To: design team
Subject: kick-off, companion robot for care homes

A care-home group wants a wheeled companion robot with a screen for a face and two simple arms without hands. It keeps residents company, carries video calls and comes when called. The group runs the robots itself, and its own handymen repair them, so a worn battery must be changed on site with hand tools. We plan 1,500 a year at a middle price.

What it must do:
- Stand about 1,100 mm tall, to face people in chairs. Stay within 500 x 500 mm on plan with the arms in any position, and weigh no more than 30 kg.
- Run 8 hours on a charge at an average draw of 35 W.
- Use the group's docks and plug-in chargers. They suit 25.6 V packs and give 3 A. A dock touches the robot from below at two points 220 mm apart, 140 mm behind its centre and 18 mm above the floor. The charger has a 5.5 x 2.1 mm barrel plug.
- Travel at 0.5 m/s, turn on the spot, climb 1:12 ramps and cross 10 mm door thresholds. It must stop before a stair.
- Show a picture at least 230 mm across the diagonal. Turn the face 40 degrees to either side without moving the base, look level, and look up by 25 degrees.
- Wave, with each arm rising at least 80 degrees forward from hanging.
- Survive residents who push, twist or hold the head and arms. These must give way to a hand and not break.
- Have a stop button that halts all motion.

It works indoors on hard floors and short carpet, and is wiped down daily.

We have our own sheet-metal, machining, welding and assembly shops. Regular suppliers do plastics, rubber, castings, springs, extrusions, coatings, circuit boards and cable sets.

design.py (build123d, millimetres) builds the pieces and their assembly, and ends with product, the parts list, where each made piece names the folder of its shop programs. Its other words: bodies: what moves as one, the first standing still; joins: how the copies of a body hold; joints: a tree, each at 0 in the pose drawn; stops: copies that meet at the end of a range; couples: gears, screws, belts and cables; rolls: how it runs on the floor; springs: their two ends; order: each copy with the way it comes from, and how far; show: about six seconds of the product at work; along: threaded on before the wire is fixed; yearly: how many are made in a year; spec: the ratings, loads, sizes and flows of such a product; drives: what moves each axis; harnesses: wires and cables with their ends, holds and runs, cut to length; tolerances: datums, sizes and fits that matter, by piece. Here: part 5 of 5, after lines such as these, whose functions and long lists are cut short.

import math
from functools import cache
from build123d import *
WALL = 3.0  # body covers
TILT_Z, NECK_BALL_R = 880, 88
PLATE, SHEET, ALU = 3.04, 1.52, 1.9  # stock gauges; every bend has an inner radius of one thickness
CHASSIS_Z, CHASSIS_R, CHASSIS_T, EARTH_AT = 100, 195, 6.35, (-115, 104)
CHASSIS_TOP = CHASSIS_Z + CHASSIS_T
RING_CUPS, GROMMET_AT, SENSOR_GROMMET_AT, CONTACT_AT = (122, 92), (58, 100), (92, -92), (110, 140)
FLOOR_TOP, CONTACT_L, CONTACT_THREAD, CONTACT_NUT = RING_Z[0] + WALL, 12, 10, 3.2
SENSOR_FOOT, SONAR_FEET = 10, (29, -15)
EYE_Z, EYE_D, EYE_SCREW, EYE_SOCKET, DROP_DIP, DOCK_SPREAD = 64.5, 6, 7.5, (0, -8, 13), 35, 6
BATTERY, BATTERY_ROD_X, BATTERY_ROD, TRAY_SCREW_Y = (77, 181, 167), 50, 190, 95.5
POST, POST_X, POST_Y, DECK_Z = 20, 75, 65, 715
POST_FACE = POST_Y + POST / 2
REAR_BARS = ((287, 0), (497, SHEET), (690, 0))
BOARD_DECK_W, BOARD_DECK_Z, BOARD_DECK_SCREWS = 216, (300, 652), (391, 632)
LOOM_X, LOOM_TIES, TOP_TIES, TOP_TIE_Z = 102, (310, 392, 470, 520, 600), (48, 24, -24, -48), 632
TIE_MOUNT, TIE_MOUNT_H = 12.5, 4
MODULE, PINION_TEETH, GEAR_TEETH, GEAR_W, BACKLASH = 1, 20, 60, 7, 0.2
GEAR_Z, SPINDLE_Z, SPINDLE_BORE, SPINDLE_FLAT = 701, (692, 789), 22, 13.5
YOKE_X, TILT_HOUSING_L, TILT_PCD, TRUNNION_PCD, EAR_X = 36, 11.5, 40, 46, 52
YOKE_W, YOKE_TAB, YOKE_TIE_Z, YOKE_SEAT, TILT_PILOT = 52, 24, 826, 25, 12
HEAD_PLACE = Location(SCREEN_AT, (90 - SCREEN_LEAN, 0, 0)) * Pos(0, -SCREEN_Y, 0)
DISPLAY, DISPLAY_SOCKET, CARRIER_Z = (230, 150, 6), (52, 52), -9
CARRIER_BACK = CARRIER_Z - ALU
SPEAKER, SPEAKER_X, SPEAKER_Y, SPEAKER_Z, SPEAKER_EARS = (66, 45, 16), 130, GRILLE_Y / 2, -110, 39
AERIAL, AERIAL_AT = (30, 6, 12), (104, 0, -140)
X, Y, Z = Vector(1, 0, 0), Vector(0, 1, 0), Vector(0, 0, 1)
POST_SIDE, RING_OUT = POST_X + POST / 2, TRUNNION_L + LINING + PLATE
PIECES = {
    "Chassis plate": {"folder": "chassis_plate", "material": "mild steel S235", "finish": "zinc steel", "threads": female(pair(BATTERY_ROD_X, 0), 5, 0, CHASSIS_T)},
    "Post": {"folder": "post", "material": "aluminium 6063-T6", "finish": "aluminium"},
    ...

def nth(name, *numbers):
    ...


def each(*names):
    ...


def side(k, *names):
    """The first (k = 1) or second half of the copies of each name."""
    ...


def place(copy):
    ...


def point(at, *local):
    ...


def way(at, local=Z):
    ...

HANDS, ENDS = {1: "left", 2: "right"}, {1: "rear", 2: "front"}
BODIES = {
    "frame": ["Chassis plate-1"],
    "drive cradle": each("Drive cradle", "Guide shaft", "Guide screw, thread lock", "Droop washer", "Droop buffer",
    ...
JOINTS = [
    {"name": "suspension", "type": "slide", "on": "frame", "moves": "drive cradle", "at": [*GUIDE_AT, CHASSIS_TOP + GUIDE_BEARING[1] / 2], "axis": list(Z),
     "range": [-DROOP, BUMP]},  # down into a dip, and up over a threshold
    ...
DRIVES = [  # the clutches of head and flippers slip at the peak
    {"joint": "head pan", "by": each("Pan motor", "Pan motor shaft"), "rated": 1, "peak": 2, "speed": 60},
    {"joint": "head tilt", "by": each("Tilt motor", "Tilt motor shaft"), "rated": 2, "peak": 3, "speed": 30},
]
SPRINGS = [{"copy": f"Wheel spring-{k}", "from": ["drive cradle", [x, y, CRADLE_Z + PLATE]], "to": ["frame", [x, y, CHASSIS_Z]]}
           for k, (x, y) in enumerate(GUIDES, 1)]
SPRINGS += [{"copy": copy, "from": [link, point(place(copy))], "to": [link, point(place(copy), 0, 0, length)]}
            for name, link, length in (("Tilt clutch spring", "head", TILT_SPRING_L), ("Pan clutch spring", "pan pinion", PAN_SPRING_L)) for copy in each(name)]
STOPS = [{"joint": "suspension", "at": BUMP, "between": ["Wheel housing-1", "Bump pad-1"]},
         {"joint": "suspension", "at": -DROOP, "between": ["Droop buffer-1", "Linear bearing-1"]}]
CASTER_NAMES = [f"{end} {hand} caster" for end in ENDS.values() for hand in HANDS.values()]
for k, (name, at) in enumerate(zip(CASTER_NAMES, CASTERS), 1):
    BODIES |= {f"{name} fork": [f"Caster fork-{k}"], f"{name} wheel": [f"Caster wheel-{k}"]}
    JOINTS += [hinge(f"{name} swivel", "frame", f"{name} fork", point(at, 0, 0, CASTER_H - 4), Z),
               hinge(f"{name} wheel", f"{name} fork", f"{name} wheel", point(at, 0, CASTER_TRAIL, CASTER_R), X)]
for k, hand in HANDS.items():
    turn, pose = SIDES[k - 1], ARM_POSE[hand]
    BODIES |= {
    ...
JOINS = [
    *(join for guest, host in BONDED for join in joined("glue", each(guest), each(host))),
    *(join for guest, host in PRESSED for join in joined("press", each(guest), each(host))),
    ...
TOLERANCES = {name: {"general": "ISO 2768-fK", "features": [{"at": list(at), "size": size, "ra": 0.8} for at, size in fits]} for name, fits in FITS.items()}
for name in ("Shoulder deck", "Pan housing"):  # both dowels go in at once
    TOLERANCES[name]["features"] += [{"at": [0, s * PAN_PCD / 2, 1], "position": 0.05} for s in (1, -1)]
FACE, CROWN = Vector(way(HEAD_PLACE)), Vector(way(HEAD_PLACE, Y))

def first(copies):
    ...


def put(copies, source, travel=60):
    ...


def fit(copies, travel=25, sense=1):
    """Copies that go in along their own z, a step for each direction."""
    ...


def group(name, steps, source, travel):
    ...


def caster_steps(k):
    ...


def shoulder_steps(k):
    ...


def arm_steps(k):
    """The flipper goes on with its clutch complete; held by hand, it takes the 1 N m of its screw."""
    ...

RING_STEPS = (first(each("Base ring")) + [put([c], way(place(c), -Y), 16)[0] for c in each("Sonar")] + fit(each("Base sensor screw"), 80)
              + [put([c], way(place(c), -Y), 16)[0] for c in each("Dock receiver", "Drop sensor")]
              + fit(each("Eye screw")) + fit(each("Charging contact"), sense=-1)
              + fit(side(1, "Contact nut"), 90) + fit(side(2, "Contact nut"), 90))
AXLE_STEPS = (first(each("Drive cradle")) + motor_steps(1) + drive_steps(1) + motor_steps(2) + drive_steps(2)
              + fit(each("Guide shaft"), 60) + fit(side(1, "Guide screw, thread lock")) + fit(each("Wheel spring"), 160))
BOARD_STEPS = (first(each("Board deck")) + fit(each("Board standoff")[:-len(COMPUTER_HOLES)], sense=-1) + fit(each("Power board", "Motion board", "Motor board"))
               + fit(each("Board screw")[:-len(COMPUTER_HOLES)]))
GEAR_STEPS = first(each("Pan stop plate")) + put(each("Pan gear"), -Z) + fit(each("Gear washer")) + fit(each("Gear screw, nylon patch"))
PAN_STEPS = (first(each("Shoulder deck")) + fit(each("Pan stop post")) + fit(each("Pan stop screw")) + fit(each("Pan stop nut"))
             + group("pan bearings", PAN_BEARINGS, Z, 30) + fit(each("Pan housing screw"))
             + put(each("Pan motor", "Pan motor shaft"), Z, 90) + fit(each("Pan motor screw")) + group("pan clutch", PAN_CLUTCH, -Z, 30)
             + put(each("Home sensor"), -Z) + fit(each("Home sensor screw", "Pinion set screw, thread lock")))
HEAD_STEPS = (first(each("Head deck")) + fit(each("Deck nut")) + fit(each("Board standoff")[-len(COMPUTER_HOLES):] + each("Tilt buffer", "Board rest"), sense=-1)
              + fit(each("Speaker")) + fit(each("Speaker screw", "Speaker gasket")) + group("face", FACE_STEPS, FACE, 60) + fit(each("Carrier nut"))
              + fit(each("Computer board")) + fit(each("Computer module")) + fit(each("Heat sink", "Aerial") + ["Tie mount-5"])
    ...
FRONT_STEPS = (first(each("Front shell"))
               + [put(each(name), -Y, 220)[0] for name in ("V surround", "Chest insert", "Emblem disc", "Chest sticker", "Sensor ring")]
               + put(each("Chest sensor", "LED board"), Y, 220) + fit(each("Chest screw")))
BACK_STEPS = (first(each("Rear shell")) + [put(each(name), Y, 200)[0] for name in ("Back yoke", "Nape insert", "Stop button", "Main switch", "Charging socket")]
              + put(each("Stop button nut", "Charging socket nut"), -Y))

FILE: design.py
ORDER = (
    first(each("Chassis plate")) + fit(each("Grommet", "Earth screw") + nth("Tie mount", 1, 2)) + put(each("Bump pad"), -Z)
    + fit(each("Battery tray", "Cover bracket", "Rear bracket", "Battery rod"))
    + fit(["Tray screw-2"] + each("Cover bracket screw")) + fit(nth("Battery nut", 1, 2), 200) + fit(nth("Battery nut", 3, 4))
    + fit(each("Post")) + fit(each("Post foot screw, thread lock"), 50) + group("drive axle", AXLE_STEPS, -Z, 120)
    + fit(each("Linear bearing"), 100) + fit(each("Linear bearing screw, thread lock"), 100) + fit(each("Droop buffer")) + fit(each("Droop washer"))
    + fit(side(2, "Guide screw, thread lock")) + caster_steps(1) + caster_steps(2)
    + put(each("Battery"), Y, 300) + fit(["Tray screw-1"], 180)
    + group("strap", first(each("Battery strap")) + fit(["Foam pad-1"]), Z, 30) + fit(nth("Battery nut", 5, 6))
    + group("boards", BOARD_STEPS, Y, 80) + fit(each("Board deck washer")) + fit(each("Board deck screw", "Bar spacer"), 40) + fit(each("Post nut")[:4], 15)
    + fit(each("Front bar", "Rear bar")) + fit(each("Bar screw", "Long bar screw", "Middle bar screw", "Hatch post"), 80)
    + fit(each("Post nut")[4:16], 15) + fit(nth("Tie mount", 3, 4))
    + group("base ring", RING_STEPS, -Z, 120) + fit(each("Base ring screw, nylon patch"), 100)
    + shoulder_steps(1) + shoulder_steps(2) + group("pan unit", PAN_STEPS, Z, 60) + fit(each("Post screw"))
    + group("head", HEAD_STEPS, Z, 110) + put(["Gear spacer-1"], -Z, 30) + group("gear", GEAR_STEPS, -Z, 40)
    + put(["Gear spacer-2"], -Z, 25) + put(each("Spindle locknut, thread lock"), -Z, 25)
    + [{"put": each("Head shell"), "path": [list(FACE * -6), list(CROWN * 150)]}] + fit(each("Head shell screw"))
    + group("front cover", FRONT_STEPS, -Y, 260) + fit(each("Front cover screw"), 360)
    + group("back cover", BACK_STEPS, Y, 260) + fit(each("Rear cover screw"), 70) + put(each("Service hatch"), Y, 100) + fit(each("Hatch screw"), 80)
    + put(each("Left hub"), X) + put(each("Right hub"), -X) + fit(each("Hub screw, nylon patch"), 40) + arm_steps(1) + arm_steps(2)
)

# ---------------------------------------------------------------- wiring

# The sockets of the boards: family, and nets from pin 1 on.
MONITOR = "FREE HOLD KEYED GND PACK_AMPS PACK_VOLTS DOCKED RUN WARMTH"
PLUGS = {
    "Power board": {
        "J1": ("XT30", "GND VPACK"), "J2": ("PH", "KEY VKEY PUSH"), "J3": ("XH", "CHARGE GND GND"), "J4": ("PH", "+12V COIL"),
        "J5": ("VH", "VM24 GND LOGIC24"), "J6": ("VH", "VM12 +12V GND GND"), "J7": ("XH", "VJACK GND"), "J8": ("PH", MONITOR), "J9": ("PH", "WARMTH GND"),
    },
    "Motion board": {
        "J1": ("VH", "VM24 GND LOGIC24"), "J2": ("XH", "LEFT_MOTOR LEFT_M2 GND +3V3 LEFT_A LEFT_B"), "J3": ("XH", "RIGHT_MOTOR RIGHT_M2 GND +3V3 RIGHT_A RIGHT_B"),
        "J4": ("PH", "+5V_LEFT GND LEFT_SCL_CABLE LEFT_SDA_CABLE"), "J5": ("PH", "+5V_RIGHT GND RIGHT_SCL_CABLE RIGHT_SDA_CABLE"),
        "J6": ("PH", "CANH CANL"), "J7": ("PH", MONITOR),
    },
    "Motor board": {
        "J1": ("VH", "VM12 +12V GND GND"), "J2": ("PH", "CANH CANL"), "J3": ("XH", "+12V GND CANH CANL"),
        "J4": ("PH", "PAN_M2 PAN_M1 GND +3V3 PAN_A PAN_B"), "J5": ("PH", "TILT_M2 TILT_M1 +3V3 GND ANGLE"), "J7": ("PH", "+5V GND HOME"),
        "J8": ("XH", "GND VM12 SERVO"), "J9": ("XH", "GND VM12 SERVO"), "J10": ("PH", "+5V GND GLOW RANGE"),
    },
    "LED board": {"J1": ("PH", "+5V GND GLOW RANGE"), "J2": ("PH", "+5V GND RANGE")},
    "Computer board": {
        "J1": ("XH", "+12V GND CANH CANL"), "J2": ("GH", "+12V GND LANE_P LANE_N GND AUX_P AUX_N HPD GND TOUCH_D+ TOUCH_D- +5V"),
        "J3": ("GH", "GND GND CAM_D+ CAM_D- +5V"),  # pin 1 takes the screen; no other lead has five ways in this series
        "J4": ("GH", "+3V3 GND MIC_CLK MIC_LEFT"), "J5": ("GH", "+3V3 GND MIC_CLK MIC_RIGHT"),
        "J6": ("PH", "+3V3 GND FACE_SCL FACE_SDA"), "J7": ("PH", "LEFT_P LEFT_N"), "J8": ("PH", "RIGHT_P RIGHT_N"),
    },
}

# Rails: battery 25.6 V, fused at 10 A, through the main MOSFET. The dock, or a 29.2 V charger in the socket, gives 3 A, each through a 4 A fuse and a diode.
#   The main switch (fused at 0.5 A) has three positions. On turns that MOSFET on; at Off the motion board holds it until Android has shut down, 20 s at most;
#   Push is off as well, and lifts the wheels' braking so that the robot can be wheeled by hand.
#   The monitor lead tells the motion board the pack's current, voltage and temperature, which charger is on, and how stop and switch stand.
#   LOGIC24 (fused at 1 A) and +12V (3 A, from a converter of its own) stay on; each board makes its own +5V and +3V3 from them.
#   VM24 (7 A) and VM12 (5 A from a second converter; 4.7 A with all four joints held) each feed the motors through a contact of the stop relay and a MOSFET.
#   The stop button opens both; on release the contacts close without current, and the MOSFETs then ramp the rails up. A wire bonds the chassis to GND.
# Wheel motors and their encoders: bridges of 3.2 A on the motion board, by the left and right loom down the rear posts.
#   Stopped, off or flat, a relay shorts each motor. There is no holding brake: on a 1:12 ramp it creeps 25 mm/s at most.
# Sonars, drop sensors and dock receivers: a filtered bus on each side, by a screened cable down a front post, with a plug pair where the base ring comes off.
#   A switch limits each bus to 0.5 A and restarts it if it hangs; a missed drop reading stops the wheels.
#   The chest sensor, on the motor board, sees tables, chairs and knees. Dock and charger are left out
# Pan motor (1 A), tilt motor (1.6 A), their encoders, the home sensor and the servo bus: motor board, each by its own lead.
# Display, camera, microphones, speakers and gesture sensor: computer board, which gets +12V and CAN by the neck loom.

COLOURS = ("white", "yellow", "green", "blue", "orange", "brown", "violet", "grey", "pink")
# The earth screw and the contact nuts are drawn home, without the thickness of the ring terminals under them
LOOM_Y, LOOM_TOP, EYE = POST_FACE + SHEET + 4, BOARD_DECK_Z[1] + 6, "ring M4"
BUS_PLUG, DOCK_PLUG = (88, -76), (-50, 84)


def socket(board, ref):
    return {"board": f"{board} board-1", "ref": ref}


def plug(copy, by, at, out, row=X, **more):
    """An end on a copy, from that piece's coordinates."""
    return {"on": copy, "by": by, "at": point(place(copy), *at), "out": way(place(copy), out), "row": way(place(copy), row), **more}


def tie(copy, at, along=Z, frame=Location()):
    return {"tie": copy, "at": point(frame, *at), "along": way(frame, along)}


def on_mount(number, d):
    """A tie round a bundle of that diameter and a tie mount."""
    return tie(f"Tie mount-{number}", (0, 0, TIE_MOUNT_H + d / 2), X, place(f"Tie mount-{number}"))


def tape(copy, at, along, frame=Location()):
    return {"by": "tape", "on": copy, "at": point(frame, *at), "along": way(frame, along)}


def leads(ends, stops, size, amps, pins=None, first_pin=1, source=None):
    """Wires from the first of stops to each of the others in turn. Their nets are those of a board's socket: source, or else the first stop."""
    feed = source or ends[stops[0]]
    nets = PLUGS[feed["board"][:-2]][feed["ref"]][1].split()
    wires = []
    for k, pin in enumerate(pins or range(1, len(nets) + 1), first_pin):
        net = nets[pin - 1]
        colour = "black" if net == "GND" else "red" if net[0] in "+V" else COLOURS[pin - 1]
        ways = [f"{stop}.{pin if ends[stop] is feed else 1 if ends[stop].get('by') == EYE else k}" for stop in stops]
        wires += [[net, a, b, f"{size} {colour}", amps] for a, b in zip(ways, ways[1:])]
    return wires


def harness(name, after, ends, holds, runs, **conductors):
    """A run is its two stations with the points between them, and may end in a cover; its free length is in CUTS."""
    laid = []
    for run, length in zip(runs, CUTS[name], strict=True):
        *stations, more = run if isinstance(run[-1], dict) else (*run, {})
        laid.append({"via": [stations[0], length, *(s if isinstance(s, str) else list(s) for s in stations[1:])], **more})
    return {"name": name, "after": after, "ends": ends, "holds": holds, "runs": laid, **conductors}


def lead(name, after, source, target, size, amps, holds, runs):
    ends = {"board": source, "unit": target}
    return harness(name, after, ends, holds, runs, wires=leads(ends, list(ends), size, amps))


def ready_made(name, after, source, target, kind, d, amps, *points):
    return harness(name, after, {"board": source, "unit": target}, {}, [("board", *points, "unit")],
                   cables=[{"kind": kind, "d": d, "from": "board", "to": "unit", "amps": amps}])


BRAID, SLEEVE, TWISTED = ({"cover": cover} for cover in ("braid", "sleeve", "twisted"))


def ring_plug(pins, x, y, out, mate):
    """One half of a plug pair that lies on the floor of the base ring."""
    return {"by": f"JST SM {pins}", "at": [x, y, FLOOR_TOP + 6], "out": list(out), "row": list(Y), "mates": f"{mate}.ring"}


def loom(k):
    """The loom of one side: down the board deck and a rear post, and through the chassis to a wheel."""
    s, deck = 3 - 2 * k, "Board deck-1"
    ends = {"drive": socket("Motion", f"J{k + 1}"), "wheel": plug(f"Wheel motor-{k}", "JST XH 6", (0, 27, -92), Y)}
    holds = {**{f"deck{i}": tie(deck, (s * LOOM_X, LOOM_Y, z)) for i, z in enumerate(LOOM_TIES[:6 - k], 1)},
             **{f"post{i}": tie(f"Post-{3 * k - 2}", (s * POST_X, POST_FACE + 3.5, z)) for i, z in enumerate((235, 160), 1)},
             "fork": on_mount(k, 6)}
    runs = [("drive", (s * 70, 116, 430), (s * 92, 98, 418), "deck2", TWISTED),
            ("deck2", "deck1", BRAID), ("deck1", (s * 92, 86, 275), "post1", BRAID), ("post1", "post2", BRAID),
            ("post2", (s * GROMMET_AT[0], GROMMET_AT[1], CHASSIS_TOP + 7), (s * GROMMET_AT[0], GROMMET_AT[1], CHASSIS_Z - 5), (s * 48, 94, 80), "fork", BRAID),
            ("fork", (s * 12, 58, 82), "wheel")]
    if k == 1:
        tabs = {"by": "spade 4.8", "out": -Z}
        ends |= {"key": socket("Power", "J2"), "coil": socket("Power", "J4"), "switch": plug("Main switch-1", at=(0, 0, -17.1), pitch=7, **tabs),
                 "stop": plug("Stop button-1", at=(0, 0, -33), pitch=8, **tabs)}
        runs += [("key", (82, 110, 336), (98, 92, 365), "deck2"), ("coil", (60, 112, 362), (92, 96, 366), "deck2"), ("deck2", "deck3", BRAID),
                 ("deck3", (LOOM_X, LOOM_Y + 4, 497), "deck4", BRAID), ("deck4", (92, 112, 545), (55, 122, 505), (12, 104, 512), "switch"),
                 ("deck4", "deck5"), ("deck5", (92, 112, 635), (50, 135, 660), (14, 108, 645), "stop")]
        wires = leads(ends, ["key", "switch"], "AWG24", 0.07) + leads(ends, ["coil", "stop"], "AWG24", 0.1)
    else:
        ends |= {"feed": socket("Power", "J6"), "joints": socket("Motor", "J1"), "charge": socket("Power", "J3"),
                 "earth": plug("Earth screw-1", EYE, (0, 0, 0), X, Z), "ring": ring_plug(2, *DOCK_PLUG, X, "Contact lead")}
        runs += [("feed", (-86, 114, 358), "deck2"), ("deck2", "deck3", BRAID), ("deck3", (-LOOM_X, LOOM_Y + 4, 497), "deck4", BRAID),
                 ("deck4", (-74, 116, 552), "joints"), ("charge", (-86, 108, 334), "deck1"), ("post2", (-84, 96, 122), "earth"),
                 ("fork", (-8, 68, 70), (-10, 82, 36), "ring")]
        wires = (leads(ends, ["feed", "joints"], "AWG20", 3) + leads(ends, ["charge", "ring"], "AWG22", 3, [1, 2])
                 + leads(ends, ["charge", "earth"], "AWG22", 0.01, [3]))
    wires += leads(ends, ["drive", "wheel"], "AWG22 silicone", 1.6, [1, 2]) + leads(ends, ["drive", "wheel"], "AWG26 silicone", 0.02, [3, 4, 5, 6], 3)
    return harness(f"{HANDS[k].capitalize()} loom", "Middle bar screw-1", ends, holds, runs, wires=wires)


def sensor_cable(k):
    """A sensor bus, down a front post and clear of all motor leads. Its screen is crimped in with GND at the board."""
    s, hand, (x, y) = 3 - 2 * k, HANDS[k].capitalize(), SENSOR_GROMMET_AT
    ends = {"bus": socket("Motion", f"J{k + 3}") | {"keyed": "a label names its side"},
            "ring": ring_plug(4, s * BUS_PLUG[0], BUS_PLUG[1], X * -s, f"{hand} ring loom")}
    holds = {"bar": tie("Rear bar-2", (s * 117, POST_FACE + 3, REAR_BARS[1][0] - 11.2), X),
             **{f"post{i}": tie(f"Post-{k + 1}", (s * (POST_SIDE + 2.2), -POST_Y, z)) for i, z in enumerate((420, 295, 170), 1)}}
    runs = [("bus", (s * 56, 134, 464), (s * 84, 136, 478), (s * 94, 92, 484), "bar"), ("bar", (s * 142, 52, 484), (s * 96, -50, 466), "post1"),
            ("post1", "post2"), ("post2", "post3"),
            ("post3", (s * x, y, CHASSIS_TOP + 7), (s * x, y, CHASSIS_Z - 5), (s * 66, -86, 76), (s * 42, -80, 52), "ring")]
    nets = PLUGS["Motion board"][f"J{k + 3}"][1].split()
    cores = [[net, str(pin), str(pin), colour, 0.15] for pin, (net, colour) in enumerate(zip(nets, ("red", "black", *COLOURS[2:])), 1)]
    return harness(f"{hand} sensor cable", "Post nut-16", ends, holds, runs,
                   cables=[{"kind": "4x0.14 screened cable", "d": 3.8, "from": "bus", "to": "ring", "cores": cores}])


def ring_loom(k):
    """Half of the base's sensors in a front and a rear chain. It is laid before the ring is fitted."""
    s, hand, bus = 3 - 2 * k, HANDS[k].capitalize(), socket("Motion", f"J{k + 3}")
    front = ("Drop sensor-1", "Sonar-2", "Drop sensor-2", "Sonar-3") if k == 1 else ("Drop sensor-4", "Sonar-4", "Drop sensor-3")
    rear = (("Sonar-1", "Drop sensor-5", "Sonar-6", "Drop sensor-6", "Dock receiver-1") if k == 1
            else ("Sonar-5", "Drop sensor-8", "Sonar-8", "Drop sensor-7", "Dock receiver-2", "Sonar-7"))
    ends, wires = {"ring": ring_plug(4, s * BUS_PLUG[0], BUS_PLUG[1], X * s, f"{hand} sensor cable")}, []
    holds = {"floor": tape("Base ring-1", (s * 136, -76, FLOOR_TOP + 2), X), "wall": tape("Base ring-1", (s * 195, 20, 66), Y)}
    runs = [("ring", "floor"), ("floor", (s * 154, -90, 40), (s * 146, -112, 92), "front1"), ("floor", (s * 154, -78, 44), (s * 158, -78, 80), "rear1"),
            ("rear1", (s * 182, -54, 84), "wall"), ("wall", (s * 180, 76, 72), (s * 162, 112, 94), "rear2")]
    for end, copies in (("front", front), ("rear", rear)):
        chain = {f"{end}{i}": plug(copy, "JST PH 4", (0, SONAR_FEET[1], SENSOR_FOOT + 3) if "Sonar" in copy else EYE_SOCKET, Z,
                                   keyed="a label names its sensor") for i, copy in enumerate(copies, 1)}
        ends |= chain
        wires += leads(ends, ["ring", *chain], "AWG28", 0.1, source=bus)
        neighbours = list(chain)[end == "rear":]
        for a, b in zip(neighbours, neighbours[1:]):
            middle = (Vector(ends[a]["at"]) + Vector(ends[b]["at"])) / 2
            runs.append((a, (round(1.02 * middle.X), round(1.02 * middle.Y), CHASSIS_Z - 5), b))
    return harness(f"{hand} ring loom", "Contact nut-4", ends, holds, runs, wires=wires)


def contact_lead():
    ends = {"ring": ring_plug(2, *DOCK_PLUG, -X, "Right loom"),
            **{pole: plug(f"Charging contact-{i}", EYE, (0, 0, WALL + CONTACT_NUT), -Y, Z) for i, pole in enumerate(("minus", "plus"), 1)}}
    runs = [("ring", (-100, 92, 30), "plus"), ("ring", (-86, 94, 29), (-50, 102, 27), "floor"), ("floor", (60, 96, 28), (102, 100, 30), "minus")]
    wires = [wire for pin, pole in enumerate(("plus", "minus"), 1) for wire in leads(ends, ["ring", pole], "AWG22", 3, [pin], pin, socket("Power", "J3"))]
    return harness("Contact lead", "Contact nut-4", ends, {"floor": tape("Base ring-1", (0, 102, FLOOR_TOP + 1), X)}, runs, wires=wires)


def top_tie(k):
    return tie("Board deck-1", (TOP_TIES[k], LOOM_Y - 1.5, TOP_TIE_Z))


def servo_lead(k):
    x = TOP_TIES[3 * k - 3]
    ends = {"board": socket("Motor", f"J{k + 7}"), "servo": plug(f"Shoulder servo-{k}", "JST EH 3", (24, 0, -43), -Z)}
    holds, runs = {"deck": top_tie(3 * k - 3)}, [("board", (x, 104, 602), "deck"), ("deck", (x, 66, LOOM_TOP), (1.2 * x, 16, 636), "servo")]
    wires = leads(ends, ["board", "servo"], "AWG22", 1)
    if k == 2:
        ends |= {"input": socket("Motor", "J7"), "home": plug("Home sensor-1", "JST PH 3", (0, 0, 13), Z)}
        holds["under"] = tape("Shoulder deck-1", (-42, 10, DECK_Z - 1.5), Y)
        runs += [("input", (-38, 102, 602), "deck"), ("deck", (-44, 60, 690), "under"), ("under", (-45, -20, 704), (-32, -46, 690), (-10, -54, 684), "home")]
        wires += leads(ends, ["input", "home"], "AWG26", 0.02)
    return harness(f"{HANDS[k].capitalize()} shoulder lead", "Post screw-4", ends, holds, runs, wires=wires)


def in_head(*points):
    return [point(HEAD_PLACE, *p) for p in points]


def neck_loom():
    """It twists along the pan axis in the spindle, and bends where it crosses the tilt axis."""
    seated = {"after": "Spindle locknut, thread lock-1"}
    ends = {"link": socket("Motor", "J3") | seated, "tilt": socket("Motor", "J5") | seated, "computer": socket("Computer", "J1"),
            "motor": plug("Tilt motor-1", "JST PH 2", (17, -64, -12), X, Y), "encoder": plug("Tilt encoder-1", "JST PH 3", (21, -20, -3.25), X, Y)}
    holds = {"tongue": tie("Board deck-1", (0, 36, BOARD_DECK_Z[1] + 3), Y) | seated, "cheek": tie("Yoke cheek-2", (PLATE + 3 - YOKE_X, 0, YOKE_TIE_Z)),
             "head": on_mount(5, 4)}
    runs = [("link", (10, 104, 606), (6, 88, 640), (2, 66, 658), "tongue", TWISTED), ("tilt", (-5, 102, 606), (-5, 87, 640), (-2, 66, 658), "tongue"),
            ("tongue", (0, 6, 668), (0, 0, SPINDLE_Z[0]), (0, 0, SPINDLE_Z[1] - 5), (-14, 0, 804), "cheek"),
            ("cheek", (-18, 20, 842), (8, 36, 824), "motor"), ("cheek", (-28, -22, 842), (-30, -36, 854), "encoder"),
            ("cheek", (-16, 2, 852), (-10, 4, TILT_Z), *in_head((-14, 2, -152), (-25, 11, -143)), "head"),
            ("head", *in_head((-44, 12, -104), (-40, 30, -92), (-22, 40, -88)), "computer", TWISTED)]
    wires = (leads(ends, ["link", "computer"], "AWG22 silicone", 1.5, [1, 2]) + leads(ends, ["link", "computer"], "AWG26 silicone", 0.05, [3, 4], 3)
             + leads(ends, ["tilt", "motor"], "AWG26 silicone", 0.7, [1, 2]) + leads(ends, ["tilt", "encoder"], "AWG28 silicone", 0.02, [3, 4, 5]))
    return harness("Neck loom", "Ear screw, thread lock-1", ends, holds, runs, wires=wires)


def head_leads(k):
    s, hand = 3 - 2 * k, HANDS[k].capitalize()
    return [
        lead(f"{hand} microphone lead", HEAD_WIRED, socket("Computer", f"J{k + 3}"), plug(f"Microphone pair-{k}", "JST GH 4", (0, 0, -5), -Z, Y), "AWG28", 0.01,
             {}, [("board", *in_head((s * 80, 34, -38), (s * 118, 30, -36)), "unit")]),
        lead(f"{hand} speaker lead", HEAD_WIRED, socket("Computer", f"J{k + 6}"), plug(f"Speaker-{k}", "lead", (0, SPEAKER[1] / 2, 6), Y, pitch=2),
             "AWG26", 0.8, {}, [("board", *in_head((s * 80, 34, -94), (s * 124, 26, -108)), "unit", TWISTED)]),
        ready_made(f"{hand} aerial lead", HEAD_WIRED, socket("Computer", f"J{k + 8}") | {"exit": [s, 0, 0]},
                   plug(f"Aerial-{k}", "lead", (-s * AERIAL[0] / 2, 0, 8), X * -s, Y), "coax 1.13", 1.13, 0.01, *in_head((s * 45, 14, -110))),
    ]


HEAD_WIRED = each("Board screw")[-1]

CUTS = {  # free lengths of each harness, in the order of its runs
    "Left loom": [105, 85, 85, 80, 130, 70, 100, 110, 85, 53, 200, 85, 190],
    "Right loom": [105, 85, 90, 80, 130, 70, 85, 85, 54, 95, 75, 78, 110],
    "Left sensor cable": [185, 215, 127, 127, 215],
    "Right sensor cable": [185, 215, 127, 127, 215],
    "Left ring loom": [38, 120, 95, 120, 140, 85, 90, 90, 85, 90, 60],
    "Right ring loom": [38, 120, 95, 120, 140, 85, 90, 85, 90, 60, 60],
    "Contact lead": [85, 125, 140],
    "Left shoulder lead": [60, 130],
    "Right shoulder lead": [60, 130, 65, 125, 115],
    "Neck loom": [125, 120, 215, 100, 70, 155, 90],
    "Left microphone lead": [95],
    "Left speaker lead": [115],
    "Left aerial lead": [105],
    "Right microphone lead": [95],
    "Right speaker lead": [115],
    "Right aerial lead": [120],
    "Battery lead": [105],
    "Thermistor lead": [105],
    "Monitor lead": [130],
    "Socket lead": [145],
    "Wheel supply": [60],
    "CAN link": [85],
    "Pan lead": [60, 65, 110],
    "Chest lead": [60, 125, 185, 150],
    "Chest sensor lead": [125, 80],
    "Gesture lead": [185, 120],
    "Display cable": [80],
    "Camera cable": [130],
}
HARNESSES = [
    loom(1), loom(2), sensor_cable(1), sensor_cable(2), ring_loom(1), ring_loom(2), contact_lead(),
    servo_lead(1), servo_lead(2), neck_loom(), *head_leads(1), *head_leads(2),
    lead("Battery lead", "Middle bar screw-1", socket("Power", "J1"), plug("Battery-1", "lead", (14, BATTERY[1] / 2, BATTERY[2] - 18), Y, pitch=4),
         "AWG16 silicone", 5, {}, [("board", (0, 128, 285), "unit")]),
    lead("Thermistor lead", "Middle bar screw-1", socket("Power", "J9"), plug("Battery-1", "lead", (-24, BATTERY[1] / 2, BATTERY[2] - 18), Y, pitch=2),
         "AWG26", 0.01, {}, [("board", (-38, 118, 292), "unit", TWISTED)]),
    lead("Monitor lead", "Middle bar screw-1", socket("Power", "J8"), socket("Motion", "J7"), "AWG26", 0.01, {}, [("board", (-16, 114, 348), (26, 114, 378), "unit")]),
    lead("Socket lead", "Charging socket nut-1", socket("Power", "J7"), plug("Charging socket-1", "solder", (0, 0, -13), -Z, pitch=4), "AWG22", 3, {},
         [("board", (-62, 120, 322), (-32, 132, 308), (-6, 122, 336), "unit")]),
    lead("Wheel supply", "Middle bar screw-1", socket("Power", "J5"), socket("Motion", "J1"), "AWG18", 3.2, {}, [("board", (-9, 122, 392), "unit")]),
    lead("CAN link", "Middle bar screw-1", socket("Motion", "J6"), socket("Motor", "J2"), "AWG26", 0.05, {}, [("board", (-30, 110, 503), "unit", TWISTED)]),
    lead("Pan lead", "Bar screw-6", socket("Motor", "J4"), plug("Pan motor-1", "JST PH 6", (0, -18, -56), -Y, after="Post screw-4"), "AWG26", 0.5,
         {"deck": top_tie(2), "bar": on_mount(4, 4)},
         [("board", (-21, 102, 602), "deck"), ("deck", "bar", SLEEVE), ("bar", (-8, 86, 760), "unit", SLEEVE)]),
    lead("Chest lead", "Post screw-4", socket("Motor", "J10"), socket("LED", "J1"), "AWG26", 0.2,
         {"deck": top_tie(1), "under": tape("Shoulder deck-1", (42, 10, DECK_Z - 1.8), Y), "bar": on_mount(3, 3.4)},
         [("board", (27, 102, 602), "deck"), ("deck", (36, 60, 690), "under", SLEEVE), ("under", (45, -20, 706), (34, -48, 688), (-6, -92, 650), "bar", SLEEVE),
          ("bar", (-14, -100, 720), (-30, -104, 742), (-40, -118, 720), "unit", SLEEVE)]),
    lead("Chest sensor lead", "Chest screw-1", socket("LED", "J2"), plug("Chest sensor-1", "JST PH 3", (0, 0, -6), -Z), "AWG26", 0.06,
         {"wall": tape("Chest insert-1", (0, -192, 654), Z)},
         [("board", (32, -134, 704), (20, -146, 684), (4, -178, 680), "wall"), ("wall", (0, -162, 608), "unit")]),
    lead("Gesture lead", HEAD_WIRED, socket("Computer", "J6"), plug("Gesture sensor-1", "JST GH 4", (0, 4, -6), -Z), "AWG28", 0.05,
         {"carrier": tape("Display carrier-1", (84, -45, CARRIER_BACK - 1.3), Y, HEAD_PLACE)},
         [("board", *in_head((60, 30, -104), (78, 0, -108), (84, -18, -70)), "carrier"), ("carrier", *in_head((60, -74, -20), (14, -82, -34)), "unit")]),
    ready_made("Display cable", HEAD_WIRED, socket("Computer", "J2"), plug("Display-1", "JST GH 12", (*DISPLAY_SOCKET, -11), -Z), "eDP cable", 3.5, 0.4,
               *in_head((42, 50, -50))),
    ready_made("Camera cable", HEAD_WIRED, socket("Computer", "J3"), plug("Camera-1", "JST GH 5", (0, -4, -6), -Z), "USB cable", 2.8, 0.2,
               *in_head((-28, 70, -52), (-8, 104, -42))),
]

product = {
    "name": "Elder care companion robot, wheeled, with screen head",
    "yearly": 1500,
    "pieces": PIECES,
    "bodies": BODIES,
    "joins": JOINS,
    "joints": JOINTS,
    "drives": DRIVES,
    "stops": STOPS,
    "springs": SPRINGS,
    "couples": [{"follows": "pan pinion", "drive": "head pan", "ratio": -GEAR_TEETH / PINION_TEETH, "between": ["Pan pinion-1", "Pan gear-1"]}],
    "rolls": {"along": [0, -1, 0], "wheels": [["left wheel", "Tyre-1"], ["right wheel", "Tyre-2"],
                                              *([f"{name} wheel", f"Caster wheel-{k}"] for k, name in enumerate(CASTER_NAMES, 1))]},
    "tolerances": TOLERANCES,
    "order": ORDER,
    "harnesses": HARNESSES,
    "show": [
        {"move": {"roll": 300, "left shoulder": -100, "right shoulder": 100}, "seconds": 1.8},
        {"light": True, "seconds": 0.3},
        {"move": {"head pan": 40, "head tilt": 18, "left shoulder": -40, "right shoulder": 50}, "seconds": 1.2},
        {"move": {"head pan": -35, "head tilt": -8, "left shoulder": 30, "right shoulder": 130}, "seconds": 1.5},
        {"move": {"head pan": 0, "head tilt": 0, "left shoulder": -50, "right shoulder": 50}, "seconds": 1.4},
    ],
    "spec": {"grams": 25000, "size": [None, None, 1100], "volts": 25.6, "watts": 35, "run_hours": 8},
}
